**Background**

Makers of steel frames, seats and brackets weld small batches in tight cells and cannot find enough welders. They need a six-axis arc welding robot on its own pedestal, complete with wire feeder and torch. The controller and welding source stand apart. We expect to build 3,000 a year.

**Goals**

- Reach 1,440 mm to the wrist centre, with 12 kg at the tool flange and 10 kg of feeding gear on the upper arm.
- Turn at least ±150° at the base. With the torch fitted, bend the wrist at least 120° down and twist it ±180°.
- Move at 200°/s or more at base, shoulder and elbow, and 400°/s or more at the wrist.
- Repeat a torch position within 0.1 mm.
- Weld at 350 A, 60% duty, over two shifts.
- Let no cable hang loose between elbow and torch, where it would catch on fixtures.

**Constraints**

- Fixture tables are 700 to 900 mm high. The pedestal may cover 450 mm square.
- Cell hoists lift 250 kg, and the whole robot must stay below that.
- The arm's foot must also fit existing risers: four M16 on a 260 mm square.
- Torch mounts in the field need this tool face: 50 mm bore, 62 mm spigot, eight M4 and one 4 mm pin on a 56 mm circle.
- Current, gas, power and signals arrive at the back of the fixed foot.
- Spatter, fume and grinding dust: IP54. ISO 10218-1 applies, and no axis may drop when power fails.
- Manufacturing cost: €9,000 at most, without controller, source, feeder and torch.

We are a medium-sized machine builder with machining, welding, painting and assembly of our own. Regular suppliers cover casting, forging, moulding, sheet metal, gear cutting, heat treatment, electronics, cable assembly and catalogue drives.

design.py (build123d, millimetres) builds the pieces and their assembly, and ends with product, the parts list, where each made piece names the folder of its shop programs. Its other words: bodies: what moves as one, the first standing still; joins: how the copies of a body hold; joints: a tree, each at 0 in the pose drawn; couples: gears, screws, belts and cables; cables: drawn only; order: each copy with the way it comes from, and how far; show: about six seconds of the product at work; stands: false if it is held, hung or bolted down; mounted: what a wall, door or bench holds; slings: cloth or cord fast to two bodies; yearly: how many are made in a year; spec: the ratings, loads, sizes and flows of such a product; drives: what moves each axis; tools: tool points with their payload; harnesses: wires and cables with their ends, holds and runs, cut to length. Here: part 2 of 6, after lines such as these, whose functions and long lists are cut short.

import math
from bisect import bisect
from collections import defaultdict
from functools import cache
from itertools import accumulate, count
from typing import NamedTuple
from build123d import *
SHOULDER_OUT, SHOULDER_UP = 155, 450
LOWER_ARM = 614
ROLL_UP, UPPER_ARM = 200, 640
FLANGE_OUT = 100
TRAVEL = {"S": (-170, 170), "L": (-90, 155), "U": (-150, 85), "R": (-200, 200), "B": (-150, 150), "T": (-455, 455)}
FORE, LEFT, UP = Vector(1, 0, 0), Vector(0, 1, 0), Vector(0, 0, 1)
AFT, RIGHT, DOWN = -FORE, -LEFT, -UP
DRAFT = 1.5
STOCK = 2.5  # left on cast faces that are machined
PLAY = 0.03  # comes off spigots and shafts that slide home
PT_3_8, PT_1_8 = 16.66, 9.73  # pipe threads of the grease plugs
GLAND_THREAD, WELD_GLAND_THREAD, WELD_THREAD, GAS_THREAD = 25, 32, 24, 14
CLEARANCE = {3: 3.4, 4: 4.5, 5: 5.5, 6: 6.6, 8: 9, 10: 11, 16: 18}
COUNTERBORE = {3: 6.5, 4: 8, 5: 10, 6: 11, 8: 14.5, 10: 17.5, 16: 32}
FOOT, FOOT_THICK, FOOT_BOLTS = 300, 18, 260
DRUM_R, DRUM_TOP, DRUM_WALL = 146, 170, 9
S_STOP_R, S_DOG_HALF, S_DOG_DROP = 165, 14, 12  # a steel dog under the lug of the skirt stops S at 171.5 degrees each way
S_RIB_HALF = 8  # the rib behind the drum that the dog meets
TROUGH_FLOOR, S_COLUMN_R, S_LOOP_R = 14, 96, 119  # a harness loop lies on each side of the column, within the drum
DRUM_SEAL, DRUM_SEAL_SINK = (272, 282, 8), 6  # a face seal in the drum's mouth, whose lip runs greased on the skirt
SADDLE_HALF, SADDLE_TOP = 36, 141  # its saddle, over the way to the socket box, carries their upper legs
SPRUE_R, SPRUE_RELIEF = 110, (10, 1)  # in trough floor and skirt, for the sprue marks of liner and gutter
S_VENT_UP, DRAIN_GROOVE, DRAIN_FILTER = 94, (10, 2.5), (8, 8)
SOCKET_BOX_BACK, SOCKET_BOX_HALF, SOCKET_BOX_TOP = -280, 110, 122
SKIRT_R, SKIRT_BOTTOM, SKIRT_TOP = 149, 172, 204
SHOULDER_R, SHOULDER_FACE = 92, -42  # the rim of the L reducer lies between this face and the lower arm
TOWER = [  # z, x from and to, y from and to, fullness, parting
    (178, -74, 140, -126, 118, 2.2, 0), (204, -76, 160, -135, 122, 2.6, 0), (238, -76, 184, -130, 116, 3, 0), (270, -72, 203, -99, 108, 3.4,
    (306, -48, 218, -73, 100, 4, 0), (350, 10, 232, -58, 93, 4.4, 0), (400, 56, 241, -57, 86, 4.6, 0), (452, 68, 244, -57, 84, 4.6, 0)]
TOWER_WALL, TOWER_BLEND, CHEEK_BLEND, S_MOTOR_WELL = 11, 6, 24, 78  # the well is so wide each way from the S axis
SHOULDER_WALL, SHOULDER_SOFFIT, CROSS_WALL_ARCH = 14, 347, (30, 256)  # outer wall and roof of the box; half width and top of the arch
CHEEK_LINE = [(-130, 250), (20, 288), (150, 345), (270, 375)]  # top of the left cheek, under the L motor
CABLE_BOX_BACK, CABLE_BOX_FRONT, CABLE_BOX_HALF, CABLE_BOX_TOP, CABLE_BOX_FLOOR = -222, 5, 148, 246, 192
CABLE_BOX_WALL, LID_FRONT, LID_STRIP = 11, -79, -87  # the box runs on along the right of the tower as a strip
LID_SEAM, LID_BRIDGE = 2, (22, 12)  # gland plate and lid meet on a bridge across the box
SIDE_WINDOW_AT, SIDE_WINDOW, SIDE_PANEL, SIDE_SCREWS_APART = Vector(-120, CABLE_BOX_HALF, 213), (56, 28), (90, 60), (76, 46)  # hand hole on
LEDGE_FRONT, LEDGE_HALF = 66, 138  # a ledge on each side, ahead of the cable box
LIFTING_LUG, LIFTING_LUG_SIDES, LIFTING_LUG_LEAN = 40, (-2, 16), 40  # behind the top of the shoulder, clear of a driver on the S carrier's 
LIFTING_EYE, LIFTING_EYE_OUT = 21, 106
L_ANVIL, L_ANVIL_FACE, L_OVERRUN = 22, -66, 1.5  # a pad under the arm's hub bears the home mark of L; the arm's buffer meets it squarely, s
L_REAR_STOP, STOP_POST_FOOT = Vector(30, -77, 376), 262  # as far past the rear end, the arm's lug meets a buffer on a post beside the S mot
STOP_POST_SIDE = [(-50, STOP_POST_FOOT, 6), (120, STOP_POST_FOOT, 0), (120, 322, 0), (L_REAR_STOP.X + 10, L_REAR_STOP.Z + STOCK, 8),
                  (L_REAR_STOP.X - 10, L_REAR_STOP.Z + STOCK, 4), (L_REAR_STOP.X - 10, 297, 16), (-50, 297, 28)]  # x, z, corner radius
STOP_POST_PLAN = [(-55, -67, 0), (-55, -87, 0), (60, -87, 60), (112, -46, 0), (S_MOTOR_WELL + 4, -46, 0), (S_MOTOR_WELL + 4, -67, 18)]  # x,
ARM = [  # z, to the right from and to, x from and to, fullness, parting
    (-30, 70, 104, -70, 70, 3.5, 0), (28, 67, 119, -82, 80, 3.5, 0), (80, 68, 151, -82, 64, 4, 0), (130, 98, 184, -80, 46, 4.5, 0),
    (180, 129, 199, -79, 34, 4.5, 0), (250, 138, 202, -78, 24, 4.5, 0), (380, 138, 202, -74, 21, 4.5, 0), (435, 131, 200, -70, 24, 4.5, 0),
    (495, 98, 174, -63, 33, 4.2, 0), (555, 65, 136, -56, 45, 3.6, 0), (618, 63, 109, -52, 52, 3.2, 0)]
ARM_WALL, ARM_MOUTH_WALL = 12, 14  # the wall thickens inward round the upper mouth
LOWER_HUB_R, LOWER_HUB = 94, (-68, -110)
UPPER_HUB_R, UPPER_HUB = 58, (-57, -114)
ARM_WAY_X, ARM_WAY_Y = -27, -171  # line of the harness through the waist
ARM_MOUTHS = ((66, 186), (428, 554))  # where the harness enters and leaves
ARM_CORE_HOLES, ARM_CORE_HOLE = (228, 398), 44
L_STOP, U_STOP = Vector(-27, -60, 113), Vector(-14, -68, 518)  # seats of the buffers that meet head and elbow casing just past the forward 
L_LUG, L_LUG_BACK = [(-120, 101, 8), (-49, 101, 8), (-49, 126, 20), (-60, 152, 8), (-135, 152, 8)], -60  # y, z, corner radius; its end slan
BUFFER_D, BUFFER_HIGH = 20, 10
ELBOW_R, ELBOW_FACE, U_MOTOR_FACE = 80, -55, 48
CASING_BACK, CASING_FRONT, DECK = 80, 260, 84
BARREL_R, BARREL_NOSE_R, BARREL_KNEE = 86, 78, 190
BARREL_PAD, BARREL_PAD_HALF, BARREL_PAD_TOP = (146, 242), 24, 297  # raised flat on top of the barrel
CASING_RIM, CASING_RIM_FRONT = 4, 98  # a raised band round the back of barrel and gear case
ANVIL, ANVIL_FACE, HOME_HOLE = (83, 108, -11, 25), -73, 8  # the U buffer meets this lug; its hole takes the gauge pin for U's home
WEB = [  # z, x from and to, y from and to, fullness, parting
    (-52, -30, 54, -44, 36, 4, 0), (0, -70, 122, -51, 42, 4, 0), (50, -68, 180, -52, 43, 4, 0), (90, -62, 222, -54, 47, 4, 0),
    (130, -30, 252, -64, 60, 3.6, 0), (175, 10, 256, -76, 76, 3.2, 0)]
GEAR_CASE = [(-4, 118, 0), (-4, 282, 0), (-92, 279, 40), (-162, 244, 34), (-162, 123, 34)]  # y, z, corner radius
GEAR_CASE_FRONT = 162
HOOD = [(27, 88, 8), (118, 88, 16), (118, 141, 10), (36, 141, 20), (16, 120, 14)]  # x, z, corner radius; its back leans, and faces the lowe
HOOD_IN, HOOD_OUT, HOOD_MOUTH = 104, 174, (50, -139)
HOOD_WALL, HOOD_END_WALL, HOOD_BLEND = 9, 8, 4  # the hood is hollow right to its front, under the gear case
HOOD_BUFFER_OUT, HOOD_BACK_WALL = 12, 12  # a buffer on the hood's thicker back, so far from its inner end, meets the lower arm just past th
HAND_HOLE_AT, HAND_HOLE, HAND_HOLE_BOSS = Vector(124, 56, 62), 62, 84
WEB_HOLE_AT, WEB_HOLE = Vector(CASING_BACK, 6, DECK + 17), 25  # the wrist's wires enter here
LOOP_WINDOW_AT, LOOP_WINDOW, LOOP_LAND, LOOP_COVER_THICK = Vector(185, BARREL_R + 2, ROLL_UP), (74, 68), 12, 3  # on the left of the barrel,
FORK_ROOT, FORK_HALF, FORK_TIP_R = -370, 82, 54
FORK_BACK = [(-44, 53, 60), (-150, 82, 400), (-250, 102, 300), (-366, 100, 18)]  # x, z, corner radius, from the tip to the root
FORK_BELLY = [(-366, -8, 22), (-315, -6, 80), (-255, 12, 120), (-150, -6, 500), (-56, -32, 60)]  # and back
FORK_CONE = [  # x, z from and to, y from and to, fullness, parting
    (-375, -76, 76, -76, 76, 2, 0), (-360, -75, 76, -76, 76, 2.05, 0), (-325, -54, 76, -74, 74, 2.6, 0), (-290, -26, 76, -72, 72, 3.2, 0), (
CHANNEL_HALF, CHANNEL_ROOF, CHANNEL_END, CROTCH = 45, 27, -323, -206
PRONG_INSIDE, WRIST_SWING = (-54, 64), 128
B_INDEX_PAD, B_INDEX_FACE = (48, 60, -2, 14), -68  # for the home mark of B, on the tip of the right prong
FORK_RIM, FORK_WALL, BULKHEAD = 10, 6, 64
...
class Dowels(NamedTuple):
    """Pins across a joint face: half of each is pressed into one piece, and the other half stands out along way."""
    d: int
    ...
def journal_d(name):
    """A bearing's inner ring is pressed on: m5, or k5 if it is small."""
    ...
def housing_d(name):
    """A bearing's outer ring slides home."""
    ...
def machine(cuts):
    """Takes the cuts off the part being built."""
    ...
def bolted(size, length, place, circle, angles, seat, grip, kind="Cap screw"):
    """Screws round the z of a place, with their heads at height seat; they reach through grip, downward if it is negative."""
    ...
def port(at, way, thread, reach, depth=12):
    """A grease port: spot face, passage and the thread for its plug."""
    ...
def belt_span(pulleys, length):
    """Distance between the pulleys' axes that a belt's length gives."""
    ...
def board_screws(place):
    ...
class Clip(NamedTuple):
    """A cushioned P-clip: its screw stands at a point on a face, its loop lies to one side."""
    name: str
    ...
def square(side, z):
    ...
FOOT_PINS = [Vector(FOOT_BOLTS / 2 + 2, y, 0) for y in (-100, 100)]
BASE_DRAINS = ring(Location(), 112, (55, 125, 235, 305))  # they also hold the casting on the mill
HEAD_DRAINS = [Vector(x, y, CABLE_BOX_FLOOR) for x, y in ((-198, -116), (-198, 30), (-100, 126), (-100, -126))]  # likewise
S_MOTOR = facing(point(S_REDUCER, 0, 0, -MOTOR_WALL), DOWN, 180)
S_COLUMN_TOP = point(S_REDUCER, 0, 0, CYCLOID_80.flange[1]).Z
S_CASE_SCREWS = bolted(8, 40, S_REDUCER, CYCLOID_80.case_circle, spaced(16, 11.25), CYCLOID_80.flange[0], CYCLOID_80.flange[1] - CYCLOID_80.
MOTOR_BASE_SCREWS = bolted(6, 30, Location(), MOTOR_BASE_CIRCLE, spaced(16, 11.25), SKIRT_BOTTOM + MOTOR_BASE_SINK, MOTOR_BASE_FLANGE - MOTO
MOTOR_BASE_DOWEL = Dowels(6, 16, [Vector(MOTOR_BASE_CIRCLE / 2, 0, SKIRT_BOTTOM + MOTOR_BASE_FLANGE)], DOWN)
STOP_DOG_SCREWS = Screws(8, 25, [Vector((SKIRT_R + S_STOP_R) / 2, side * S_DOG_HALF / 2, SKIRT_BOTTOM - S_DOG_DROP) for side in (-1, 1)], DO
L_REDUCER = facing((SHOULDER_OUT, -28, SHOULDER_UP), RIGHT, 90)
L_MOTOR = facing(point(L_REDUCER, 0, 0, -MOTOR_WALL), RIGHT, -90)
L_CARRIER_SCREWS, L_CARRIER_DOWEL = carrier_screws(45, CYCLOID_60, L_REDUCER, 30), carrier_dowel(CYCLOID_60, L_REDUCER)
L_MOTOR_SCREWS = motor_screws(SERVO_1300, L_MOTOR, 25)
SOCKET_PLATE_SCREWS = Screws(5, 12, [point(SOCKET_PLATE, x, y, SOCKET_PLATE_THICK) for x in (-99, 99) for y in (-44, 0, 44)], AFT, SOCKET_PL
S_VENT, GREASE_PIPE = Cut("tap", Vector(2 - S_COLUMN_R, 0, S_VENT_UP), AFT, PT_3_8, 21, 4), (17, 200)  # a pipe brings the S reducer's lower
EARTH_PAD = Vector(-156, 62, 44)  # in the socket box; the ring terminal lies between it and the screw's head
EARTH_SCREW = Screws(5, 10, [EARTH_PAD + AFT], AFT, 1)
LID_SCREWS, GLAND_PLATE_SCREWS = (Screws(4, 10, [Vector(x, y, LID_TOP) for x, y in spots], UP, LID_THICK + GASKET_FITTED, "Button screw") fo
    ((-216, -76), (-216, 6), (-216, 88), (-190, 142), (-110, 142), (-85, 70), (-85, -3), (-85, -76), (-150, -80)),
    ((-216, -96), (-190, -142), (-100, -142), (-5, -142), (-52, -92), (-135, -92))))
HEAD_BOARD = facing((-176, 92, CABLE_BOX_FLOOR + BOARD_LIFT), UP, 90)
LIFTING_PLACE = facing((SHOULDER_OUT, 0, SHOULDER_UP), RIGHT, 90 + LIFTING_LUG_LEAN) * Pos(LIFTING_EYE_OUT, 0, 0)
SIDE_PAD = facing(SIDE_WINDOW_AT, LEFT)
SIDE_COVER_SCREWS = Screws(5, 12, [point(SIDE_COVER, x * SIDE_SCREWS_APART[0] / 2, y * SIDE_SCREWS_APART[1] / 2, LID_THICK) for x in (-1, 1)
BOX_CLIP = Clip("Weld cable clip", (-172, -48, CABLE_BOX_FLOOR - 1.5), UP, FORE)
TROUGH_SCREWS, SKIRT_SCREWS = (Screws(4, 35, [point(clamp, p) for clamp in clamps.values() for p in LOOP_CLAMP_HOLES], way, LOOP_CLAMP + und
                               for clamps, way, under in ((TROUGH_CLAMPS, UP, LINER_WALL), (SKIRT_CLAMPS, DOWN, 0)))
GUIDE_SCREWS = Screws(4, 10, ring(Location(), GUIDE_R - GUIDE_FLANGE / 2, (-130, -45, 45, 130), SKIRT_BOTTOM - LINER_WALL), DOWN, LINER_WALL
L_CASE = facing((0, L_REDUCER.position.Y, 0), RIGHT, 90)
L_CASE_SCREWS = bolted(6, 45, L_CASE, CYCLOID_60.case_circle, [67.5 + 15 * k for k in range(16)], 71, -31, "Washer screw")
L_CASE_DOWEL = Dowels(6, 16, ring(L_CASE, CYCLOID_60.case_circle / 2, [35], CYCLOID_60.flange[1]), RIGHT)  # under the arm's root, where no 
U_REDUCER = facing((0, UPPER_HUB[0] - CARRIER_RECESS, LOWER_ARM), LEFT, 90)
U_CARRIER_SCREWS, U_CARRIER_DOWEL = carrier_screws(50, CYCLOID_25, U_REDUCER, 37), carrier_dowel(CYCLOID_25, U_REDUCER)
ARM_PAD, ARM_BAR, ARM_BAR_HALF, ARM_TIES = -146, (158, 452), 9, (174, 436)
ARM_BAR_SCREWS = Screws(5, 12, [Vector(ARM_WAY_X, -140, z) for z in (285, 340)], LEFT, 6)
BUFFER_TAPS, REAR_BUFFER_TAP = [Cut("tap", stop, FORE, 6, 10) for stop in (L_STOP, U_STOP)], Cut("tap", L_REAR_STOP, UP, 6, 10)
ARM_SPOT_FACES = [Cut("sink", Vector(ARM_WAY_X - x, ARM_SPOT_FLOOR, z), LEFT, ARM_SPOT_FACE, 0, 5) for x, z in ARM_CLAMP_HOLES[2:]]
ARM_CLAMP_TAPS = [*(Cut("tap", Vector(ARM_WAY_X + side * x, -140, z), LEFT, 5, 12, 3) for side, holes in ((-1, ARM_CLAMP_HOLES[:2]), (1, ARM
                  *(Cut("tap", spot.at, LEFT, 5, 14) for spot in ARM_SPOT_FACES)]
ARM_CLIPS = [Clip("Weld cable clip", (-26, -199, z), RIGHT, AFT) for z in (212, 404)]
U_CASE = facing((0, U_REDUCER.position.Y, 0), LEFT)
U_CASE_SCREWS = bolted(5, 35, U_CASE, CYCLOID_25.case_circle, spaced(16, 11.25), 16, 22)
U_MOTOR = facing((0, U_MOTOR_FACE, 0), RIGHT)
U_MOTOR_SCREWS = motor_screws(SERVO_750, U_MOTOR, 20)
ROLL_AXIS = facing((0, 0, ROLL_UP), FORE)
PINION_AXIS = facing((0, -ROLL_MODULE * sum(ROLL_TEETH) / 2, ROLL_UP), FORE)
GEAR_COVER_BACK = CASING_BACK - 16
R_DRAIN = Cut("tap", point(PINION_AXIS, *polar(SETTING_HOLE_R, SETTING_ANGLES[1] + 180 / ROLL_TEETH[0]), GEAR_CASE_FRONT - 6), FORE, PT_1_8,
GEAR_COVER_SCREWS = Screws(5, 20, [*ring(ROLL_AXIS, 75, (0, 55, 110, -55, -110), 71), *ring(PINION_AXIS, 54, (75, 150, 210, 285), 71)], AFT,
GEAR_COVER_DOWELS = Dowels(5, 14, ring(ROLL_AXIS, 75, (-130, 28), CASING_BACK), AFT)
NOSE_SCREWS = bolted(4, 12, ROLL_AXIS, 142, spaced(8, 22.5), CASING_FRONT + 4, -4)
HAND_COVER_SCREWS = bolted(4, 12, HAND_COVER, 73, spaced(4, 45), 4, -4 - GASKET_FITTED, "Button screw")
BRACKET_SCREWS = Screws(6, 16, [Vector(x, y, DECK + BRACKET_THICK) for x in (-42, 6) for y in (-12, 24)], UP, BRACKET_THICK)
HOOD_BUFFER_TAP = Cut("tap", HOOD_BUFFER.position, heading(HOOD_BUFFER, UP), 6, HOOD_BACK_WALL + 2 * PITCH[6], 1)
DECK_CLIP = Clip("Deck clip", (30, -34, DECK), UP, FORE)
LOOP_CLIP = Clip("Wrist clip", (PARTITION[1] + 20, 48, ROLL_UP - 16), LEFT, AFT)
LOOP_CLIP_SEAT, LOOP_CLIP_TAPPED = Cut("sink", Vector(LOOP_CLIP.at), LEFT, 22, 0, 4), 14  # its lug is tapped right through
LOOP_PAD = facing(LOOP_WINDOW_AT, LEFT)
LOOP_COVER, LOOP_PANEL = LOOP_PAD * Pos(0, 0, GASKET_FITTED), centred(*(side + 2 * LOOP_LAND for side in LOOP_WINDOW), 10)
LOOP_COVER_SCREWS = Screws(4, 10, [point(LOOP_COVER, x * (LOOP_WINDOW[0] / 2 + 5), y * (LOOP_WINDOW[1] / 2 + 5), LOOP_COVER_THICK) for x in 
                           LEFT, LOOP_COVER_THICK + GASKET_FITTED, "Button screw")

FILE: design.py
# fork
CLIP_POST_TAP, CLIP_POST = Cut("tap", Vector(ROLL_SHOULDER - 22 - UPPER_ARM, ROLL_TUBE / 2 - 0.5, 0), LEFT, 5, 7.5), 15  # a standoff on the roll shaft
SHAFT_CLIP = Clip("Wrist clip", tuple(CLIP_POST_TAP.at + LEFT * CLIP_POST), LEFT, FORE)
TIE_MOUNT_TAP = Cut("tap", Vector(202 - UPPER_ARM, 0.5 - ROLL_TUBE / 2, 0), RIGHT, 5, 7.5)
FORK_AXIS = facing((0, 0, 0), FORE)
FORK_SCREWS = bolted(6, 55, FORK_AXIS, 2 * ROLL_BOLT_R, (30, -30, -90, -150, 150), CHANNEL_END, -43)
B_MOTOR, T_MOTOR = (facing((-math.sqrt(belt_span(pulleys, belt) ** 2 - WRIST_MOTOR_UP ** 2), way.Y * BULKHEAD, WRIST_MOTOR_UP), way, turn)
                    for pulleys, belt, way, turn in ((B_PULLEYS, B_BELT, RIGHT, 180), (T_PULLEYS, T_BELT, LEFT, 0)))
PLATE_SLOTS = [(-10, -30), (33, -30), (33, 4)]  # from the motor's axis, forward and up
B_PLATE_SCREWS, T_PLATE_SCREWS = (Screws(4, 12, [point(motor, 0, 0, MOTOR_PLATE) + Vector(x, 0, z) for x, z in PLATE_SLOTS], heading(motor, UP), MOTOR_PLATE) for motor in (B_MOTOR, T_MOTOR))
B_REDUCER = facing((0, RIGHT_EAR + 2, 0), RIGHT)
B_REDUCER_SCREWS = bolted(4, 16, B_REDUCER, WAVE_CIRCLES[1], spaced(8, 22.5), WAVE_FLANGE[1], -8)
FORK_BOARD = facing((-331, -BULKHEAD - BOARD_LIFT, 40), RIGHT, 90)
FORK_EARTH = Vector(-297, -BULKHEAD, 26)
FORK_EARTH_SCREW = Screws(4, 8, [FORK_EARTH + RIGHT], RIGHT, 1)
HUB_SCREW = Screws(3, 10, [Vector(-7, 3.5, sum(CLAMP_HUB) / 2)], LEFT, 4)  # across the slit of a motor pulley's hub


def fork_outline():
    """The side of the fork: an arched back, a round tip about the B axis and a hollow belly."""
    low, high = (math.degrees(math.atan2(z, x) + way * math.acos(FORK_TIP_R / math.hypot(x, z))) for (x, z, _), way in ((FORK_BELLY[-1], 1), (FORK_BACK[0], -1)))
    quarter = (high - low) / 4
    return FORK_BACK + FORK_BELLY + [(*polar(FORK_TIP_R / math.cos(math.radians(quarter)), a), FORK_TIP_R) for a in (low + quarter, high - quarter)]


RIM_LINE = outline(inset(fork_outline(), FORK_RIM / 2)).outer_wire()
RIM_POINTS = [RIM_LINE @ ((k + 0.3) / 12) for k in range(12)]
RIGHT_COVER_SCREWS, LEFT_COVER_SCREWS = (Screws(4, 12, [Vector(p.X, way.Y * (FORK_HALF + GASKET_FITTED + COVER_LAND), p.Y) for p in RIM_POINTS], way, GASKET_FITTED + COVER_LAND)
                                         for way in (RIGHT, LEFT))

# wrist, flange and torch mount
TWIST_AXIS = facing((0, 0, 0), FORE)
TRANSFER_AXIS = facing((0, sum(TWIST_TEETH) / 2, 0), FORE)
BEND_AXIS = facing((0, 0, 0), LEFT)
TRANSFER_BEARINGS, BEVEL_FRONT = (22, 47), 64
# Spiral teeth thrust the bevel pinion both ways. One bearing's flange bears on each face of the trunnion, and a shim between the inner rings takes out the end play
BEVEL_MIDDLE = BEVEL_FRONT + BEARINGS["608"][2]
BEVEL_BACK = BEVEL_MIDDLE + BEVEL_SHIM + BEARINGS["608"][2]
TRUNNION_FACES = (BEVEL_FRONT + BEVEL_FLANGE[1], BEVEL_BACK - BEVEL_FLANGE[1])
FLANGE_SHIM = 0.5  # peeled until the cap nips the bearing's outer ring by 0.03
FLANGE_BEARING_FRONT = FLANGE_BEARING + BEARINGS["RAU7008"][2]
CAP_SHOULDER, CAP_LIP = FLANGE_BEARING_FRONT + FLANGE_SHIM, FLANGE_SEALS[1] + SEALS["Flange seal"][2]
EAR_SCREWS = bolted(5, 16, B_REDUCER, WAVE_CIRCLES[0], spaced(6), -8, 8, "Button screw")
TRUNNION_SCREWS = bolted(4, 16, BEND_AXIS, 50, spaced(4, 45), LEFT_EAR + 9, -9)
CAP_SCREWS = Screws(4, 25, [Vector(CAP_FRONT - 4, y, z) for y, z in ((-41, -38), (-20, -62), (22, -62), (49, -32), (49, 34), (22, 65), (-20, 65), (-41, 40))],
                    FORE, CAP_FRONT - 4 - WRIST_FRONT)
TOOL_SCREWS = bolted(4, 16, TWIST_AXIS, TOOL_CIRCLE, spaced(8), FLANGE_OUT + 10, -10)
TOOL_PIN = ring(TWIST_AXIS, TOOL_CIRCLE / 2, [TOOL_PIN_ANGLE], FLANGE_OUT)[0]
STAY_SCREWS, CLAMP_SCREWS = (Screws(5, 20, [Vector(x, y, ADAPTER_FLAT - STAY_THICK + STAY_SINK) for x in xs for y in ys], DOWN, STAY_THICK - STAY_SINK)
                             for xs, ys in (((106, 117), (-10, 10)), ((198, 215, 232), (-12,))))
STAY_DOWELS, CLAMP_DOWELS = (Dowels(5, 14, [Vector(x, y, ADAPTER_FLAT) for x in xs for y in ys], DOWN) for xs, ys in (((111.5,), (-17.5, 17.5)), ((202, 228), (-20,))))
PINCH_SCREWS = Screws(5, 25, [Vector(x, 12, ADAPTER_FLAT + 7.5) for x in (206.5, 223.5)], LEFT, 13.5)
CARTRIDGE_AXIS = TRANSFER_AXIS * Pos(0, ECCENTRIC, 0)
SLEEVE_LOCK = Cut("tap", point(TRANSFER_AXIS, 0, -21, 36), DOWN, 6, 14)  # keeps the eccentric sleeve from turning; the flange cap takes its thrust

GREASE_PORTS = {  # an inlet and a vent for S, L, U, the R gears and the R bearing; the B unit is filled when it is fitted
    "head": [port((0, SKIRT_R - 3, S_GREASE_WAY), LEFT, PT_3_8, 68), port((SHOULDER_OUT, -12, SHOULDER_UP + SHOULDER_R - 1), UP, PT_3_8, 75)],
    "lower arm": [port((0, LOWER_HUB[1] - 3, 0), RIGHT, PT_3_8, 18, 16), port((0, UPPER_HUB[1] - 3, LOWER_ARM), RIGHT, PT_3_8, 57)],
    "elbow": [port((2 - ELBOW_R, 24, 0), AFT, PT_3_8, 62), port((CASING_RIM_FRONT + 18, 30, ROLL_UP + 77.5), UP, PT_1_8, 26),
              *(port(Vector(ROLL_BEARING_MIDDLE, 0, ROLL_UP) + way * BARREL_NOSE_R, way, PT_1_8, 15, 9) for way in (LEFT, RIGHT))],
    "gear cover": [port(point(ROLL_AXIS, *polar(54, a), GEAR_COVER_BACK + 1), AFT, PT_1_8, 16) for a in (82, -82)],
}
# Grease for T goes in at the bevel pair, passes through a drilling to the spur mesh, and leaves by a vent beyond it.
WRIST_PORT = Cut("tap", point(TRANSFER_AXIS, 0, 0, -40), AFT, 12, 13)
WRIST_GREASE_WAY = Cut("drill", Vector(SPUR_ROOM_FLOOR, 35, 13), FORE, 5, 43)
WRIST_VENT = Cut("tap", Vector(SPUR_ROOM_FLOOR + 4, 0, WRIST_HEAD[1][1] + 0.5), DOWN, 6, 9, 1)


def ports(piece):
    return [cut for cuts in GREASE_PORTS[piece] for cut in cuts]

# ================================================================ castings: the outer form with its stock, the cored rooms, the machined features
def beyond_ridge(at, out, pull, half):
    """What lies outside a face that is drafted both ways from a ridge on the parting."""
    fall = half * math.tan(math.radians(1.1))
    return prism([(0, 0, 0), (half, -fall, 0), (half, 10, 0), (-half, 10, 0), (-half, -fall, 0)], Plane(origin=at, x_dir=pull, z_dir=pull.cross(out)), -half, half)


def motor_seat(servo, place, wall, cored=0):
    """Spigot recess and shaft hole for a motor, and the recess for the O-ring that seals its nose."""
    out = heading(place, DOWN)
    return [Cut("seat", place.position, out, servo.spigot, 5, cored=cored), Cut("mill", point(place, 0, 0, 5), out, 50, O_RING_RECESS, cored=cored),
            Cut("sink", point(place, 0, 0, 5), out, 38, wall - 4)]


@cache
def base_form():
    box = oblong(SOCKET_BOX_BACK - 2 * STOCK, -60, -SOCKET_BOX_HALF, SOCKET_BOX_HALF, 8)
    with BuildPart() as part:
        add(spun([(0, 0, 0), (DRUM_R + 3, 0, 0), (DRUM_R - 0.5, DRUM_TOP + STOCK, 0), (0, DRUM_TOP + STOCK, 0)], Rot(0, 0, 180)))
        add(drafted(box, Plane.XY, SOCKET_BOX_TOP, edge=4, draft=1))
        add(drafted(oblong(-FOOT / 2, FOOT / 2, -FOOT / 2, FOOT / 2, 10), Plane.XY, FOOT_THICK + 2, -STOCK))
        add(drafted(box, Plane.XY, -STOCK))
        add(drafted(oblong(-S_STOP_R - 1, 5 - DRUM_R, -S_RIB_HALF - 1, S_RIB_HALF + 1, 3), Plane.XY.offset(SOCKET_BOX_TOP - 2), DRUM_TOP + STOCK - SOCKET_BOX_TOP + 2))
    return part.part


@cache
def base_rooms():
    """The trough for the harness loop with the socket box, the grease chamber, and the hollow under it."""
    inner, top, seat = DRUM_R - DRUM_WALL, S_COLUMN_TOP + STOCK, CYCLOID_80.spigot / 2 - STOCK
    with BuildPart() as rooms:
        add(prism(oblong(-91, 91, TROUGH_FLOOR, SOCKET_BOX_TOP - 11, 8), Plane.YZ, SOCKET_BOX_BACK - 40, -100))
        add([rod((0, 0, 0), UP, 2 * DRUM_R, DRUM_TOP), rod(EARTH_PAD + AFT * STOCK, FORE, 16, 35)], mode=Mode.SUBTRACT)
        add(prism(oblong(-SADDLE_HALF - 4, SADDLE_HALF + 4, TROUGH_FLOOR, SOCKET_BOX_TOP - 11, 8), Plane.YZ, -170, -110))
        add(spun([(0, 82, 0), (seat - 1, 82, 5), (seat, top, 0), (S_COLUMN_R - 1, top, 0), (S_COLUMN_R + 1, TROUGH_FLOOR, 3), (inner - 1, TROUGH_FLOOR, 12),
                  (inner + 2, DRUM_TOP + 10, 0), (inner - 1, DRUM_TOP + 40, 0), (0, DRUM_TOP + 40, 0)]))
        add(rod((SPRUE_R, 0, TROUGH_FLOOR), DOWN, *SPRUE_RELIEF, 30))
    return [rooms.part, spun([(0, -25, 0), (82, -25, 0), (84, 0, 0), (81, 70, 8), (0, 70, 0)]), *(rod(p + DOWN * 4, UP, 26, 10, 20) for p in BASE_DRAINS)]


BASE_CUTS = [
    Flat("face", Plane.XY, oblong(SOCKET_BOX_BACK - 8, FOOT / 2 + 2, -FOOT / 2 - 2, FOOT / 2 + 2), -6),
    *(Cut("ream", p, DOWN, 12, FOOT_THICK + 3) for p in FOOT_PINS),
    *(Cut("drill", p, DOWN, CLEARANCE[16], FOOT_THICK + 2) for p in square(FOOT_BOLTS, 0)),
    *(Cut("tap", Vector(p.X, p.Y, 0), DOWN, TROUGH_SCREWS.size, TROUGH_FLOOR + 2) for p in TROUGH_SCREWS.points),
    *(Flat("pocket", Plane.XY.offset(DRAIN_GROOVE[1]), oblong(7 - p.X if p.X > 0 else SOCKET_BOX_BACK - 12, p.X - 7, p.Y - DRAIN_GROOVE[0] / 2, p.Y + DRAIN_GROOVE[0] / 2, 4.5), -DRAIN_GROOVE[1])
      for p in BASE_DRAINS),  # grooves under the foot lead the drains out at the back
    Cut("mill", UP * DRUM_TOP, UP, 2 * S_STOP_R + 4, 0, 4, cored=2 * (DRUM_R - DRUM_WALL)),
    Cut("seat", UP * DRUM_TOP, UP, DRUM_SEAL[1], DRUM_SEAL_SINK, cored=2 * (DRUM_R - DRUM_WALL)),
    Cut("mill", UP * S_COLUMN_TOP, UP, 2 * S_COLUMN_R + 4, 0, 4, cored=152),
    Cut("seat", UP * S_COLUMN_TOP, UP, CYCLOID_80.spigot, 27.5, cored=152),
    *S_CASE_SCREWS.taps(),
    *(Cut("sink", p, UP, COUNTERBORE[16], 0, 3) for p in square(FOOT_BOLTS, FOOT_THICK)),
    Flat("face", Plane.YZ.offset(SOCKET_BOX_BACK), oblong(-SOCKET_BOX_HALF - 2, SOCKET_BOX_HALF + 2, -4, SOCKET_BOX_TOP + 2), -6),
    *SOCKET_PLATE_SCREWS.taps(), Cut("sink", EARTH_PAD, AFT, 20, 0, 4),
]
BASE_DRILLINGS = [*(Cut("tap", p, DOWN, DRAIN_FILTER[0], TROUGH_FLOOR + 3) for p in BASE_DRAINS), S_VENT, *EARTH_SCREW.taps(over=STOCK)]


def make_base():
    with BuildPart() as part:
        add(base_form())
        add(base_rooms(), mode=Mode.SUBTRACT)
        machine(BASE_DRILLINGS + BASE_CUTS)
    return part.part


def shoulder_boss():
    left = L_MOTOR.position.Y + STOCK
    return spun([(0, SHOULDER_FACE - STOCK, 0), (SHOULDER_R, SHOULDER_FACE - STOCK, 0), (SHOULDER_R + 1.6, 0, 0), (SHOULDER_R + 1, left, 6), (0, left, 0)],
                facing((SHOULDER_OUT, 0, SHOULDER_UP), LEFT, -90))


def shoulder_recesses():
    """Cast in for the L reducer and its motor, to keep the wall between them under 50."""
    seat, floor, spigot = L_REDUCER.position.Y - STOCK, L_MOTOR.position.Y - STOCK, SERVO_1300.spigot / 2 - STOCK
    right = [(0, seat), (60, seat), (63, seat + 7), (65.5, seat + 7), (67.5, seat - CARRIER_RECESS), (78.5, seat - CARRIER_RECESS), (80, -70), (0, -70)]
    left = [(0, floor), (spigot - 1, floor), (spigot, floor + 8), (0, floor + 8)]
    return [spun([(*p, 0) for p in line], facing((SHOULDER_OUT, 0, SHOULDER_UP), LEFT, -90)) for line in (right, left)]


@cache
def stop_post():
    """The right cheek rises to the rear stop of L, and runs on from there into the cross wall."""
    with BuildPart() as post:
        add(prism(STOP_POST_PLAN, Plane.XY, SKIRT_TOP, SHOULDER_UP))
        add(prism(STOP_POST_SIDE, SIDE, 0, SKIRT_R), mode=Mode.INTERSECT)
        fillet(post.edges().group_by(Axis.Y)[:-1], 2.5)
    return post.part


@cache
def head_form():
    scoop = [*((x, z, 60 * (0 < k < 3)) for k, (x, z) in enumerate(CHEEK_LINE)), (270, 500, 0), (-130, 500, 0)]
    overrun = Pos(SHOULDER_OUT, 0, SHOULDER_UP) * Rot(0, TRAVEL["L"][1] + L_OVERRUN, 0)
    with BuildPart() as part:
        add(body(TOWER, RISING))
        add(drafted(scoop, SIDE.offset(-160), 160 - 14, edge=CHEEK_BLEND, draft=4), mode=Mode.SUBTRACT)
        add([shoulder_boss(), stop_post()])
        add(shoulder_recesses(), mode=Mode.SUBTRACT)
        add(spun([(0, SKIRT_BOTTOM - 8, 0), (SKIRT_R, SKIRT_BOTTOM - 8, 0), (SKIRT_R, SKIRT_TOP, 10), (0, SKIRT_TOP + 12, 0)], Rot(0, 0, 180)))
        add(beyond_ridge(UP * (SKIRT_BOTTOM - 2 * STOCK), DOWN, LEFT, SKIRT_R + 5), mode=Mode.SUBTRACT)
        add(drafted(oblong(SKIRT_R - 15, S_STOP_R + 1, SKIRT_BOTTOM - 4, SKIRT_BOTTOM + 24, 2), SIDE, 20, -20))
        add(drafted(oblong(CABLE_BOX_FRONT - 15, LEDGE_FRONT, SKIRT_TOP - 12, SKIRT_TOP + 12, 4), SIDE, LEDGE_HALF, -LEDGE_HALF, edge=3))
        add(drafted(centred(L_ANVIL, L_ANVIL, 5, (L_STOP.X + BUFFER_HIGH + L_ANVIL / 2, L_STOP.Z)), SIDE.offset(-SHOULDER_FACE - 8), SHOULDER_FACE + 8 - L_ANVIL_FACE, edge=2).moved(overrun))
        add(drafted(oblong(-LIFTING_LUG, LIFTING_LUG / 2, -LIFTING_LUG / 2, LIFTING_LUG / 2, 18), Plane(LIFTING_PLACE), *(-y for y in LIFTING_LUG_SIDES), edge=1.5))
        add(drafted(oblong(CABLE_BOX_BACK - 3, CABLE_BOX_FRONT, SKIRT_BOTTOM - 4.5, CABLE_BOX_TOP + 6, 10), SIDE, CABLE_BOX_HALF + 2, -CABLE_BOX_HALF - 2, edge=5, draft=1))
    return part.part


BOX_INSIDE = CABLE_BOX_HALF - CABLE_BOX_WALL
BRIDGE = [LID_STRIP + LID_SEAM / 2 + side * LID_BRIDGE[0] / 2 for side in (-1, 1)]
BOX_ROOM = [(CABLE_BOX_BACK + CABLE_BOX_WALL, -BOX_INSIDE, 8), (CABLE_BOX_FRONT - CABLE_BOX_WALL, -BOX_INSIDE, 14), (CABLE_BOX_FRONT - CABLE_BOX_WALL, BRIDGE[0], 14),
            (LID_FRONT - 12, BRIDGE[0], 12), (LID_FRONT - 12, BOX_INSIDE, 12), (CABLE_BOX_BACK + CABLE_BOX_WALL, BOX_INSIDE, 12)]


@cache
def head_rooms():
    """The tub round the S motor with the room under the shoulder, the cable box with its channel to the shoulder, and the slot for the harnesses."""
    floor, wall, left = S_MOTOR.position.Z - 6, S_MOTOR_WELL + TOWER_WALL, L_MOTOR.position.Y + 3
    half, top = CROSS_WALL_ARCH
    with BuildPart() as front:
        add(body(TOWER[1:], RISING, SHOULDER_WALL))
        add(prism([(-150, floor, 0), (150, floor, 0), (150, 420, 0), (left, 420, 0), (left, SHOULDER_SOFFIT, 10), (-150, SHOULDER_SOFFIT, 0)], Plane.YZ, wall, 260), mode=Mode.INTERSECT)
        fillet([edge for level in front.edges().group_by(Axis.Z)[:-1] for edge in level if abs(edge.center().Y) > 1], TOWER_BLEND)  # all but its open top and the parting
    with BuildPart() as tub:
        add(body(TOWER[1:], RISING, TOWER_WALL))
        add(block(-200, S_MOTOR_WELL, -200, 200, floor, SHOULDER_SOFFIT), mode=Mode.INTERSECT)
        fillet(tub.faces().sort_by(Axis.X)[-1].edges().sort_by(Axis.Y)[-1], TOWER_BLEND)
        add(block(-100, 32, -200, -76, 150, 400), mode=Mode.SUBTRACT)
        add(prism(centred(2 * S_MOTOR_WELL, 2 * S_MOTOR_WELL, 14), Plane.XY, floor, 440))
        add([stop_post(), block(L_REAR_STOP.X, wall, -200, -71, STOP_POST_FOOT + 4, 305)], mode=Mode.SUBTRACT)
        add([front.part, prism([(-half, floor, 4), (half, floor, 4), (half, top, 28), (-half, top, 28)], Plane.YZ, S_MOTOR_WELL - 1, wall + TOWER_BLEND + 1)])
        add([rod((SHOULDER_OUT, -80, SHOULDER_UP), LEFT, 2 * r, reach) for r, reach in ((SHOULDER_R, 103), (SHOULDER_R + TOWER_WALL, 50))], mode=Mode.SUBTRACT)
        add(rod(UP * (floor + 1), DOWN, MOTOR_BASE_D - 2 * STOCK, 78))
    with BuildPart() as rooms:
        add(prism(BOX_ROOM, Plane.XY, CABLE_BOX_FLOOR, 300))
        add(prism(oblong(-BRIDGE[0], BOX_INSIDE, CABLE_BOX_FLOOR, CABLE_BOX_TOP - 12, 6), Plane.YZ, LID_FRONT - 24, -32))  # cores out the left corner
        add(prism(oblong(LID_FRONT - 30, CABLE_BOX_FRONT + 2, -BOX_INSIDE + 1, LID_STRIP + 3, 11), Plane.XY, CABLE_BOX_TOP + 4, 299))
        add(prism(oblong(-130, -98, -42, 42, 16), Plane.XY, SKIRT_BOTTOM - 30, CABLE_BOX_FLOOR + 1))
        add(prism(oblong(*BRIDGE, CABLE_BOX_TOP - LID_BRIDGE[1], CABLE_BOX_TOP + 3.5, 3), Plane.YZ, CABLE_BOX_BACK, LID_FRONT + 1), mode=Mode.SUBTRACT)
        add(rod(point(HEAD_BOARD, 0, 0, -BOARD_LIFT), UP, 54, 2), mode=Mode.SUBTRACT)
    return [tub.part, rooms.part]


HEAD_CUTS = [
    Flat("face", Plane.XY.offset(SKIRT_BOTTOM), oblong(CABLE_BOX_BACK - 5, S_STOP_R + 3, -SKIRT_R - 2, SKIRT_R + 2), -6),
    Cut("mill", UP * SKIRT_BOTTOM, DOWN, MOTOR_BASE_RIM + 1, MOTOR_BASE_FLANGE, cored=152),
    Cut("seat", UP * (SKIRT_BOTTOM + MOTOR_BASE_FLANGE), DOWN, MOTOR_BASE_D, 41, cored=152),
    *MOTOR_BASE_SCREWS.taps(), *MOTOR_BASE_DOWEL.seats(), *STOP_DOG_SCREWS.taps(), *SKIRT_SCREWS.taps(), *GUIDE_SCREWS.taps(),
    Cut("sink", Vector(SPRUE_R, 0, SKIRT_BOTTOM), DOWN, *SPRUE_RELIEF),
    Flat("pocket", Plane.XY.offset(CABLE_BOX_TOP), [(-240, -165, 11), (CABLE_BOX_FRONT + 1, -165, 11), (CABLE_BOX_FRONT + 1, LID_STRIP + 2, 11), (LID_FRONT + 2, LID_STRIP + 2, 0),
                                                    (LID_FRONT + 2, 128, 0), (16, 128, 11), (16, 165, 11), (-240, 165, 11)], 8),
    *LID_SCREWS.taps(), *GLAND_PLATE_SCREWS.taps(), *BOX_CLIP.seat(), Cut("sink", L_REAR_STOP, UP, 35, 0, 4), REAR_BUFFER_TAP,
    Flat("pocket", Plane(SIDE_PAD), inset(centred(*SIDE_PANEL, 7), -4), 3), Flat("pocket", Plane(SIDE_PAD).offset(-24), centred(*SIDE_WINDOW, 11), 24), *SIDE_COVER_SCREWS.taps(CABLE_BOX_WALL + 2),
    Cut("sink", LIFTING_PLACE.position + LEFT * LIFTING_LUG_SIDES[1], LEFT, LIFTING_EYE, LIFTING_LUG_SIDES[1] - LIFTING_LUG_SIDES[0] + 1),
    Cut("mill", point(HEAD_BOARD, 0, 0, -BOARD_LIFT), UP, 58, 0, 3), *board_screws(HEAD_BOARD).taps(),
    Cut("mill", Vector(SHOULDER_OUT, SHOULDER_FACE, SHOULDER_UP), RIGHT, 2 * SHOULDER_R + 4, 0, 18),
    Cut("mill", Vector(SHOULDER_OUT, SHOULDER_FACE, SHOULDER_UP), RIGHT, CYCLOID_60.spigot + 4, 10),
    Cut("seat", point(L_REDUCER, 0, 0, CARRIER_RECESS), RIGHT, CYCLOID_60.carrier, CARRIER_RECESS),
    Cut("mill", L_MOTOR.position, LEFT, 2 * SHOULDER_R + 2, 0, 4),
    *motor_seat(SERVO_1300, L_MOTOR, MOTOR_WALL), *L_CARRIER_SCREWS.holes(sink=18), *L_CARRIER_DOWEL.holes(L_REDUCER.position), *L_MOTOR_SCREWS.taps(), *ports("head"),
]
HEAD_DRILLINGS = [Cut("tap", p, UP, DRAIN_FILTER[0], 28) for p in HEAD_DRAINS]


def make_turning_head():
    with BuildPart() as part:
        add(head_form())
        add(head_rooms(), mode=Mode.SUBTRACT)
        machine(HEAD_DRILLINGS + HEAD_CUTS)
    return part.part


ARM_PLANE = Plane(origin=(0, 0, 0), x_dir=UP, z_dir=FORE)


@cache
def lower_arm_form():
    with BuildPart() as part:
        add(body(ARM, ARM_PLANE))
        for z, r, (inner, outer), turn in ((0, LOWER_HUB_R, LOWER_HUB, 90), (LOWER_ARM, UPPER_HUB_R, UPPER_HUB, -90)):
            add(spun([(0, inner + 8, 0), (r, inner + 8, 0), (r - 2, outer, 14), (0, outer - 6, 0)], facing((0, 0, z), LEFT, turn)))
            add(beyond_ridge(Vector(0, inner + 4, z), LEFT, FORE, r + 2), mode=Mode.SUBTRACT)
        for stop, lug, back in ((L_STOP, L_LUG, L_LUG_BACK), (U_STOP, oblong(-135, U_STOP.Y + 11, U_STOP.Z - 16, U_STOP.Z + 16, 8), -46)):  # stop lugs
            add(drafted(lug, Plane.YZ.offset(stop.X), back - stop.X, edge=4))
    return part.part


@cache
def lower_arm_rooms():
    """The hollow of the waist with the harness way and the two core holes, and the cup for the L reducer."""
    rows, more = [(108, 84, 171, -81, 54, 4.3, 0), *ARM[3:-2], (540, 71, 145, -58, 42, 3.8, 0)], ARM_MOUTH_WALL - ARM_WALL
    with BuildPart() as rooms:
        add(body([*rows[:4], *((z, y0, y1 - more, x0 + more / 2, x1 - more, *rest) for z, y0, y1, x0, x1, *rest in rows[4:])], ARM_PLANE, ARM_WALL))
        add(prism(oblong(ARM_WAY_X - 25, ARM_WAY_X + 25, -187, -147, 19), Plane.XY, 60, 560))
        add([prism(oblong(ARM_WAY_X - 29, ARM_WAY_X + 29, -193, -147, 16), Plane.XY, *span) for span in ((60, 250), (490, 560))])
        add([prism(oblong(ARM_WAY_X - 28, ARM_WAY_X + 28, *span, 27.5), SIDE, -ARM_WAY_Y - 8, 212) for span in ARM_MOUTHS])
        add([rod((ARM_WAY_X, -160, z), LEFT, ARM_CORE_HOLE, 55) for z in ARM_CORE_HOLES])
        add(rod((ARM_WAY_X, ARM_PAD - 15, ARM_TIES[1] - 6), UP, SLEEVE_CUFF + 6, 40))  # room behind the upper tie and cuff
        add(block(ARM_WAY_X - 12, ARM_WAY_X + 12, -150, ARM_PAD, ARM_BAR[0] - 90, ARM_BAR[1]))
        add(block(ARM_WAY_X - 12, ARM_WAY_X + 12, ARM_PAD, -130, 262, 364), mode=Mode.SUBTRACT)
    return [rooms.part, spun([(0, 73, 0), (76, 73, 5), (77.5, 16, 0), (0, 16, 0)], L_CASE)]


LOWER_ARM_CUTS = [
    Cut("mill", LEFT * LOWER_HUB[0], LEFT, 2 * LOWER_HUB_R + 4, 0, 6, cored=152),
    Cut("seat", LEFT * LOWER_HUB[0], LEFT, CYCLOID_60.spigot, 27.5, cored=152),
    Cut("mill", Vector(0, UPPER_HUB[0], LOWER_ARM), LEFT, 2 * UPPER_HUB_R + 4, 0, 6),
    Cut("seat", Vector(0, UPPER_HUB[0], LOWER_ARM), LEFT, CYCLOID_25.carrier, CARRIER_RECESS),
    *ARM_BAR_SCREWS.holes(sink=4), *(Cut("sink", p, RIGHT, 15, 0, 24) for p in L_CASE_SCREWS.points), *L_CASE_SCREWS.holes(), *U_CARRIER_SCREWS.holes(sink=38),
    *L_CASE_DOWEL.holes(L_CASE.position), *U_CARRIER_DOWEL.holes(U_REDUCER.position), *ARM_SPOT_FACES,
    *(cut for clip in ARM_CLIPS for cut in clip.seat()), *ports("lower arm"),
]


def make_lower_arm():
    with BuildPart() as part:
        add(lower_arm_form())
        add(lower_arm_rooms(), mode=Mode.SUBTRACT)
        machine(LOWER_ARM_CUTS + BUFFER_TAPS + ARM_CLAMP_TAPS)
    return part.part


def gear_case(corners, front, edge):
    """The bulge for the roll pinion, or the band round it; its front leans back by twice the draft."""
    with BuildPart() as part:
        add(prism(corners, Plane.YZ, 40, front + 10))
        split(bisect_by=Plane(origin=(front, 0, 0), z_dir=(*polar(1, -2 * DRAFT), 0)), keep=Keep.BOTTOM)
        fillet(part.faces().sort_by(Axis.X)[-1].edges().sort_by(Axis.Y)[:-1], edge)
    return part.part

@cache
def casing_form():
    with BuildPart() as part:
        add(spun([(0, 40, 0), (BARREL_R + CASING_RIM, 40, 0), (BARREL_R + CASING_RIM, CASING_RIM_FRONT, 6), (BARREL_R, CASING_RIM_FRONT + 2 * CASING_RIM, 6), (BARREL_R, BARREL_KNEE, 150),
                  (BARREL_NOSE_R, CASING_FRONT + STOCK, 0), (0, CASING_FRONT + 2 * STOCK, 0)], ROLL_AXIS * Rot(0, 0, -90)))
        add(gear_case(GEAR_CASE, GEAR_CASE_FRONT, 20))
        add(gear_case([(y, z + CASING_RIM, r) for y, z, r in inset(GEAR_CASE, -1)], CASING_RIM_FRONT + CASING_RIM, CASING_RIM))
        add(body(WEB, RISING))
        for side in (1, -1):
            add(drafted(oblong(-150, CASING_BACK - 1, DECK + 1, 320, 0), SIDE.offset(170 * side), -170 * side, draft=1), mode=Mode.SUBTRACT)
        add(spun([(0, ELBOW_FACE - STOCK, 0), (ELBOW_R - 1.5, ELBOW_FACE - STOCK, 6), (ELBOW_R, 0, 0), (ELBOW_R - 1.5, U_MOTOR_FACE + STOCK, 8), (0, U_MOTOR_FACE + STOCK, 0)],
                 facing((0, 0, 0), LEFT, -45)))
        add(drafted(HOOD, SIDE.offset(HOOD_IN), HOOD_OUT - HOOD_IN, edge=5))
        add(drafted(oblong(*ANVIL, 5), SIDE, -ANVIL_FACE, edge=3))
        add(drafted(oblong(*BARREL_PAD, ROLL_UP + 66, BARREL_PAD_TOP, 6), SIDE, BARREL_PAD_HALF, -BARREL_PAD_HALF, edge=4))
        add(rod(HAND_HOLE_AT + RIGHT * 46, LEFT, HAND_HOLE_BOSS + 2, 46 + STOCK, DRAFT))
        add(drafted(inset(LOOP_PANEL, -1), Plane(LOOP_PAD).offset(-32), 32 + STOCK))
    return part.part


@cache
def casing_rooms():
    """The chambers for roll gears and wiring loop with the hollow of the web, the cup for the U reducer, and the way through the hood."""
    front = ROLL_BEARING_BACK - 7
    web = [(CASING_BACK + 10, -2, 10), (222, 112, 10), (222, 150, 0), (152, 150, 0), (152, 122, 6), (CASING_BACK + 10, 122, 10)]
    with BuildPart() as rooms:
        add(spun([(0, 50, 0), (61, 50, 0), (61, PARTITION[0] - STOCK, 4), (32, PARTITION[0] - STOCK, 0), (32, PARTITION[1], 0), (74, PARTITION[1], 4), (71, front, 4),
                  (55, front, 0), (55, CASING_FRONT + 35, 0), (0, CASING_FRONT + 35, 0)], ROLL_AXIS * Rot(0, 0, 90)))
        add(spun([(0, 50, 0), (42, 50, 0), (42, PINION_ROOM - STOCK, 4), (0, PINION_ROOM - STOCK, 0)], PINION_AXIS))
        add(drafted(web, SIDE, 36, -30, edge=5))
        add(rod(HAND_HOLE_AT + RIGHT * 40, LEFT, HAND_HOLE - 2 * STOCK, 70))
        add(prism(centred(*LOOP_WINDOW, 10), Plane(LOOP_PAD), -32, 28))
        x, y, z = LOOP_CLIP.at
        add([prism(oblong(PARTITION[0] + 2, x + 9, z - 9, z + 9, 6), SIDE, 12 - y, 2 - y), rod((x, y + STOCK, z), RIGHT, 16, 8)], mode=Mode.SUBTRACT)  # lug for the loop's clip
    (_, floor, corner), (hood_front, roof, _) = inset(HOOD, HOOD_WALL)[1:3]
    foot, knee = ((x + HOOD_BACK_WALL - HOOD_WALL, z, r) for x, z, r in (HOOD[0], HOOD[-1]))
    with BuildPart() as hood:
        add(prism(oblong(HOOD_MOUTH[0], hood_front, floor, roof, corner), SIDE, HOOD_IN + HOOD_WALL, HOOD_OUT - HOOD_END_WALL))
        fillet(hood.edges().filter_by(Plane.XZ), HOOD_BLEND)
        add(prism(inset([foot, (86, 88, 12), (86, 141, 12), HOOD[3], knee], HOOD_WALL), SIDE, HOOD_IN - 20, HOOD_OUT - HOOD_END_WALL))
    return [rooms.part, hood.part, spun([(0, -25, 0), (64, -25, 0), (65, 35, 3), (54, 35, 0), (53, 65, 5), (0, 65, 0)], U_CASE)]


GEAR_COVER = [(85, 115, 82), (85, 286, 82), (-92, 278, 40), (-161, 243, 33), (-161, 143, 30), (-92, 143, 20), (-56, 115, 40)]  # y, z, corner radius
CASING_CUTS = [
    Cut("mill", LEFT * ELBOW_FACE, RIGHT, 2 * ELBOW_R + 2, 0, 4, cored=126),
    Cut("mill", LEFT * ELBOW_FACE, RIGHT, CYCLOID_25.rim + 3, 32, cored=126),
    Cut("mill", point(U_CASE, 0, 0, CYCLOID_25.flange[1]), RIGHT, CYCLOID_25.rim, 0, 4, cored=104),
    Cut("seat", point(U_CASE, 0, 0, CYCLOID_25.flange[1]), RIGHT, CYCLOID_25.spigot, 23, cored=104),
    *U_CASE_SCREWS.taps(),
    Cut("mill", U_MOTOR.position, LEFT, 2 * ELBOW_R, 0, 4), *motor_seat(SERVO_750, U_MOTOR, 46), *U_MOTOR_SCREWS.taps(),
    Cut("mill", HAND_HOLE_AT, LEFT, HAND_HOLE_BOSS + 4, 0, 4, cored=55), Cut("seat", HAND_HOLE_AT, LEFT, HAND_HOLE, 28, cored=55), *HAND_COVER_SCREWS.taps(),
    Flat("pocket", Plane.XY.offset(DECK), oblong(-80, 22, -70, 66, 11), 6), DECK_CLIP.seat()[0],
    Cut("mill", Vector(*HOOD_MOUTH, HOOD[0][1] + 2), DOWN, 50, 0, 3), Cut("tap", Vector(*HOOD_MOUTH, HOOD[0][1] + 2), DOWN, GLAND_THREAD, 11),
    Flat("pocket", Plane.YZ.offset(CASING_BACK), [(100, 108, 11), (100, 300, 11), (-176, 300, 11), (-176, 142, 11), (-102, 142, 0), (-102, 108, 11)], -6),
    Cut("mill", point(ROLL_AXIS, 0, 0, CASING_BACK), AFT, 128, PARTITION[0] - CASING_BACK, cored=62),
    Cut("mill", point(PINION_AXIS, 0, 0, CASING_BACK), AFT, 89, PINION_ROOM - CASING_BACK),
    Cut("seat", point(ROLL_AXIS, 0, 0, PARTITION[0]), AFT, *SEALS["Roll gear seal"][1:], cored=62),
    Cut("mill", point(ROLL_AXIS, 0, 0, PARTITION[0]), AFT, 68, 11, cored=62),
    Cut("sink", WEB_HOLE_AT, AFT, WEB_HOLE, 14, 6),
    *GEAR_COVER_SCREWS.taps(), *GEAR_COVER_DOWELS.seats(), *ports("elbow"),
    Cut("mill", point(ROLL_AXIS, 0, 0, CASING_FRONT), FORE, 2 * BARREL_NOSE_R + 6, 0, 5, cored=108),
    Cut("seat", point(ROLL_AXIS, 0, 0, CASING_FRONT), FORE, housing_d("RB9016"), CASING_FRONT - ROLL_BEARING_BACK, cored=108),
    Cut("seat", point(ROLL_AXIS, 0, 0, ROLL_BEARING_BACK), FORE, SEALS["Roll nose seal"][1], 8, cored=108), *NOSE_SCREWS.taps(),
    Flat("pocket", Plane(LOOP_PAD), inset(LOOP_PANEL, -3), 4), LOOP_CLIP_SEAT, *LOOP_CLIP.screw.taps(LOOP_CLIP_TAPPED), *LOOP_COVER_SCREWS.taps(),
]
CASING_DRILLINGS = [*BRACKET_SCREWS.taps(over=4), *DECK_CLIP.screw.taps(over=4), R_DRAIN, HOOD_BUFFER_TAP,
                    Cut("drill", Vector(sum(ANVIL[:2]) / 2, ANVIL_FACE, sum(ANVIL[2:]) / 2), RIGHT, HOME_HOLE, 8)]


def make_elbow_casing():
    with BuildPart() as part:
        add(casing_form())
        add(casing_rooms(), mode=Mode.SUBTRACT)
        machine(CASING_DRILLINGS + CASING_CUTS)
    return part.part


@cache
def fork_form():
    with BuildPart() as part:
        add(drafted(inset(fork_outline(), -1.5), SIDE, FORK_HALF + STOCK, -FORK_HALF - STOCK, draft=1))
        add(body(FORK_CONE, SIDE))
        add(drafted(oblong(*B_INDEX_PAD, 4), SIDE, -B_INDEX_FACE, edge=1.5))
        add(beyond_ridge(FORE * (FORK_ROOT - 4), AFT, LEFT, 78), mode=Mode.SUBTRACT)
    return part.part


@cache
def fork_rooms():
    """The open way between the prongs for torch cable and wrist, and the two belt pockets joined by the motor room."""
    right, left = PRONG_INSIDE
    plan = [(CROTCH, -CHANNEL_HALF, 30), (-WRIST_SWING - 30, -CHANNEL_HALF, 20), (-WRIST_SWING, right, 20), (90, right, 0),
            (90, left, 0), (-WRIST_SWING, left, 20), (-WRIST_SWING - 36, CHANNEL_HALF, 20), (CROTCH, CHANNEL_HALF, 30)]
    with BuildPart() as channel:
        add(prism(plan, Plane.XY, -90, 125))
        add(prism(oblong(-CHANNEL_HALF + 1, CHANNEL_HALF - 1, -90, CHANNEL_ROOF, 5), Plane.YZ, CHANNEL_END + 2, -WRIST_SWING))
        add(spun([(0, 0, 0), (44, 0, 0), (43, 20, 3), (0, 20, 0)], facing((0, right - 6, 0), LEFT)), mode=Mode.SUBTRACT)
        add([rod((0, 0, 0), RIGHT, WAVE_SPIGOT - 2 * STOCK, 70), rod((0, 0, 0), LEFT, BEARINGS["6812"][1] - 2 * STOCK, 78), rod(FORE * (FORK_ROOT - 30), FORE, HOLLOW - 2 * STOCK, 85)])
    pocket, low, high = inset(fork_outline(), FORK_RIM), WRIST_MOTOR_UP - 23, WRIST_MOTOR_UP + 23
    b_x, t_x = B_MOTOR.position.X, T_MOTOR.position.X
    with BuildPart() as rooms:
        add(prism(pocket, SIDE, -FORK_HALF - 25, FORK_HALF + 25))
        add(prism(inset(plan, -FORK_WALL), Plane.XY, -100, 125), mode=Mode.SUBTRACT)
        add(block(-400, CROTCH + 12, -BULKHEAD - 2, BULKHEAD + 2, -100, 125), mode=Mode.SUBTRACT)
        add(block(CROTCH, CROTCH + 40, -CHANNEL_HALF - FORK_WALL, CHANNEL_HALF + FORK_WALL, -100, 125), mode=Mode.SUBTRACT)
        add(rod((0, -BULKHEAD, 0), LEFT, 94, BULKHEAD + 74), mode=Mode.SUBTRACT)
        add(prism(oblong(t_x - 22, CROTCH - 8, CHANNEL_ROOF + FORK_WALL, high + 2, 6), SIDE, -BULKHEAD + 7, BULKHEAD - 7))
        add(prism(oblong(b_x - 58, b_x + 25, low, high, 5), SIDE, 0, BULKHEAD + 4))
        add(prism(oblong(t_x - 22, t_x + 27, low, high, 5), SIDE, -BULKHEAD - 4, 0))
        add(prism(oblong(t_x + 42, b_x + 10, low, high, 5), SIDE, -BULKHEAD - 4, 0))
    return [channel.part, rooms.part]


BULKHEAD_FACE = [(-355.5, 14, 9), (-290, 14, 9), (-255, 24, 9), (-190, 24, 9), (-190, 79, 9), (-240, 88, 9), (-355.5, 88, 9)]  # x, z, corner radius
FORK_CUTS = [
    *(Flat("face", SIDE.offset(side * FORK_HALF), oblong(FORK_ROOT, FORK_TIP_R + 4, -FORK_TIP_R - 4, 106), 4 * side) for side in (1, -1)),
    *(Flat("pocket", SIDE.offset(side * BULKHEAD), BULKHEAD_FACE, 3 * side) for side in (1, -1)),
    Cut("mill", point(B_REDUCER, 0, 0, WAVE_FLANGE[0]), RIGHT, WAVE_RIM + 3, 0, 4, cored=56),
    Cut("seat", point(B_REDUCER, 0, 0, WAVE_FLANGE[0]), RIGHT, WAVE_SPIGOT, 23, cored=56),
    Cut("seat", LEFT * 74, LEFT, housing_d("6812"), 12, cored=70),
    *B_REDUCER_SCREWS.taps(), *B_PLATE_SCREWS.taps(), *T_PLATE_SCREWS.taps(), *board_screws(FORK_BOARD).taps(), *FORK_EARTH_SCREW.taps(),
    *RIGHT_COVER_SCREWS.taps(), *LEFT_COVER_SCREWS.taps(),
    Cut("mill", FORE * FORK_ROOT, AFT, 158, 0, 5),
    Cut("seat", FORE * FORK_ROOT, AFT, journal_d("RB9016") + PLAY, 4.2),
    Cut("sink", FORE * FORK_ROOT, AFT, HOLLOW, 52),
    *(Cut("drill", p, AFT, CLEARANCE[6], 50) for p in ring(FORK_AXIS, ROLL_BOLT_R, (30, -30, -90, -150, 150), FORK_ROOT)),
    Cut("drill", Vector(FORK_ROOT, 0, ROLL_BOLT_R), AFT, 11, 36),
    Flat("pocket", Plane.XY.offset(CHANNEL_ROOF - 1), oblong(CHANNEL_END, CHANNEL_END + 22, -CHANNEL_HALF - 2, CHANNEL_HALF + 2, 9), -80),
]


def make_fork():
    with BuildPart() as part:
        add(fork_form())
        add(fork_rooms(), mode=Mode.SUBTRACT)
        machine(FORK_CUTS)
    return part.part


@cache
def wrist_form():
    with BuildPart() as part:
        add(drafted(WRIST_HEAD, Plane.YZ.offset(WRIST_FRONT + STOCK), WRIST_BACK - WRIST_FRONT - STOCK, edge=10))
        add(prism(RIGHT_EAR_FORM, SIDE, EAR_INSIDE, STOCK - RIGHT_EAR))
        add(prism(LEFT_EAR_FORM, SIDE, -LEFT_EAR + 3, -EAR_INSIDE))
        add(rod(LEFT * 50, LEFT, 66, LEFT_EAR + 2 - 50))
    return part.part


def wrist_rooms():
    """The hollow for the torch cable. The left ear is cast solid, so that it is fed to its tip, and its seat is bored from the solid."""
    return [rod(FORE * WRIST_BACK, FORE, HOLLOW, 55)]


WRIST_CUTS = [
    Flat("face", Plane.YZ.offset(WRIST_FRONT), oblong(-54, 64, -76, 80), 4),
    Cut("seat", FORE * WRIST_FRONT, FORE, BEARINGS["RAU7008"][1] - FLANGE_BEARING_PRESS, WRIST_FRONT - FLANGE_BEARING, cored=HOLLOW),  # the bearing stands 2 out of it and centres the cap
    Cut("mill", FORE * FLANGE_BEARING, FORE, SPUR_ROOM_D, FLANGE_BEARING - SPUR_ROOM_FLOOR, cored=HOLLOW),
    Cut("seat", FORE * SPUR_ROOM_FLOOR, FORE, SEALS["Flange rear seal"][1], SPUR_ROOM_FLOOR - FLANGE_SEALS[0], cored=HOLLOW),
    Cut("mill", FORE * FLANGE_SEALS[0], FORE, 58, 1, cored=HOLLOW), WRIST_GREASE_WAY,
    Cut("seat", point(CARTRIDGE_AXIS, 0, 0, WRIST_FRONT), FORE, CARTRIDGE_D, WRIST_FRONT - TRANSFER_BEARINGS[0]),
    Cut("sink", point(CARTRIDGE_AXIS, 0, 0, TRANSFER_BEARINGS[0]), FORE, 14, 10.5),
    *CAP_SCREWS.taps(),
    Cut("mill", LEFT * LEFT_EAR, LEFT, 70, 0, 3),
    Cut("seat", LEFT * LEFT_EAR, LEFT, 40, LEFT_EAR - EAR_INSIDE + 1),
    Cut("sink", point(B_REDUCER, 0, 0, -8), LEFT, 38, 0, 3), *TRUNNION_SCREWS.taps(),
    Flat("pocket", SIDE.offset(-RIGHT_EAR), oblong(-60, WRIST_BACK + 0.5, -64, 64, 11), 7),  # faced with the hub's seat, so that the ear runs 0.5 clear of the reducer's case
    Cut("seat", LEFT * RIGHT_EAR, RIGHT, WAVE_HUB, 2),
    *(Cut("drill", p, RIGHT, CLEARANCE[5], 11) for p in ring(B_REDUCER, WAVE_CIRCLES[0] / 2, spaced(6))),
    Cut("sink", WRIST_PORT.at, AFT, 18, 0, 4), Cut("drill", WRIST_PORT.at, AFT, WRIST_PORT.pilot[0], 24), WRIST_PORT,
]
WRIST_DRILLINGS = [Cut("drill", SLEEVE_LOCK.at + DOWN * 2, DOWN, CLEARANCE[6], 0, 22), SLEEVE_LOCK._replace(over=2),
                   WRIST_VENT, Cut("drill", WRIST_VENT.at, DOWN, 4, 33)]


def make_wrist_body():
    with BuildPart() as part:
        add(wrist_form())
        add(wrist_rooms(), mode=Mode.SUBTRACT)
        machine(WRIST_CUTS + WRIST_DRILLINGS)
    return part.part


@cache
def cover_form():
    """Outside of a fork cover, lying on its rim, with a scallop and a hole for each screw."""
    with BuildPart() as part:
        add(drafted(fork_outline(), Plane.XY, COVER_DEPTH, edge=5, draft=8))
        with Locations(*RIM_POINTS):
            add(spun([(0, -1, 0), (2.2, -1, 0), (2.4, COVER_LAND, 0), (4.9, COVER_LAND, 0.8), (5.5, COVER_DEPTH + 1, 0), (0, COVER_DEPTH + 1, 0)]), mode=Mode.SUBTRACT)
    return part.part
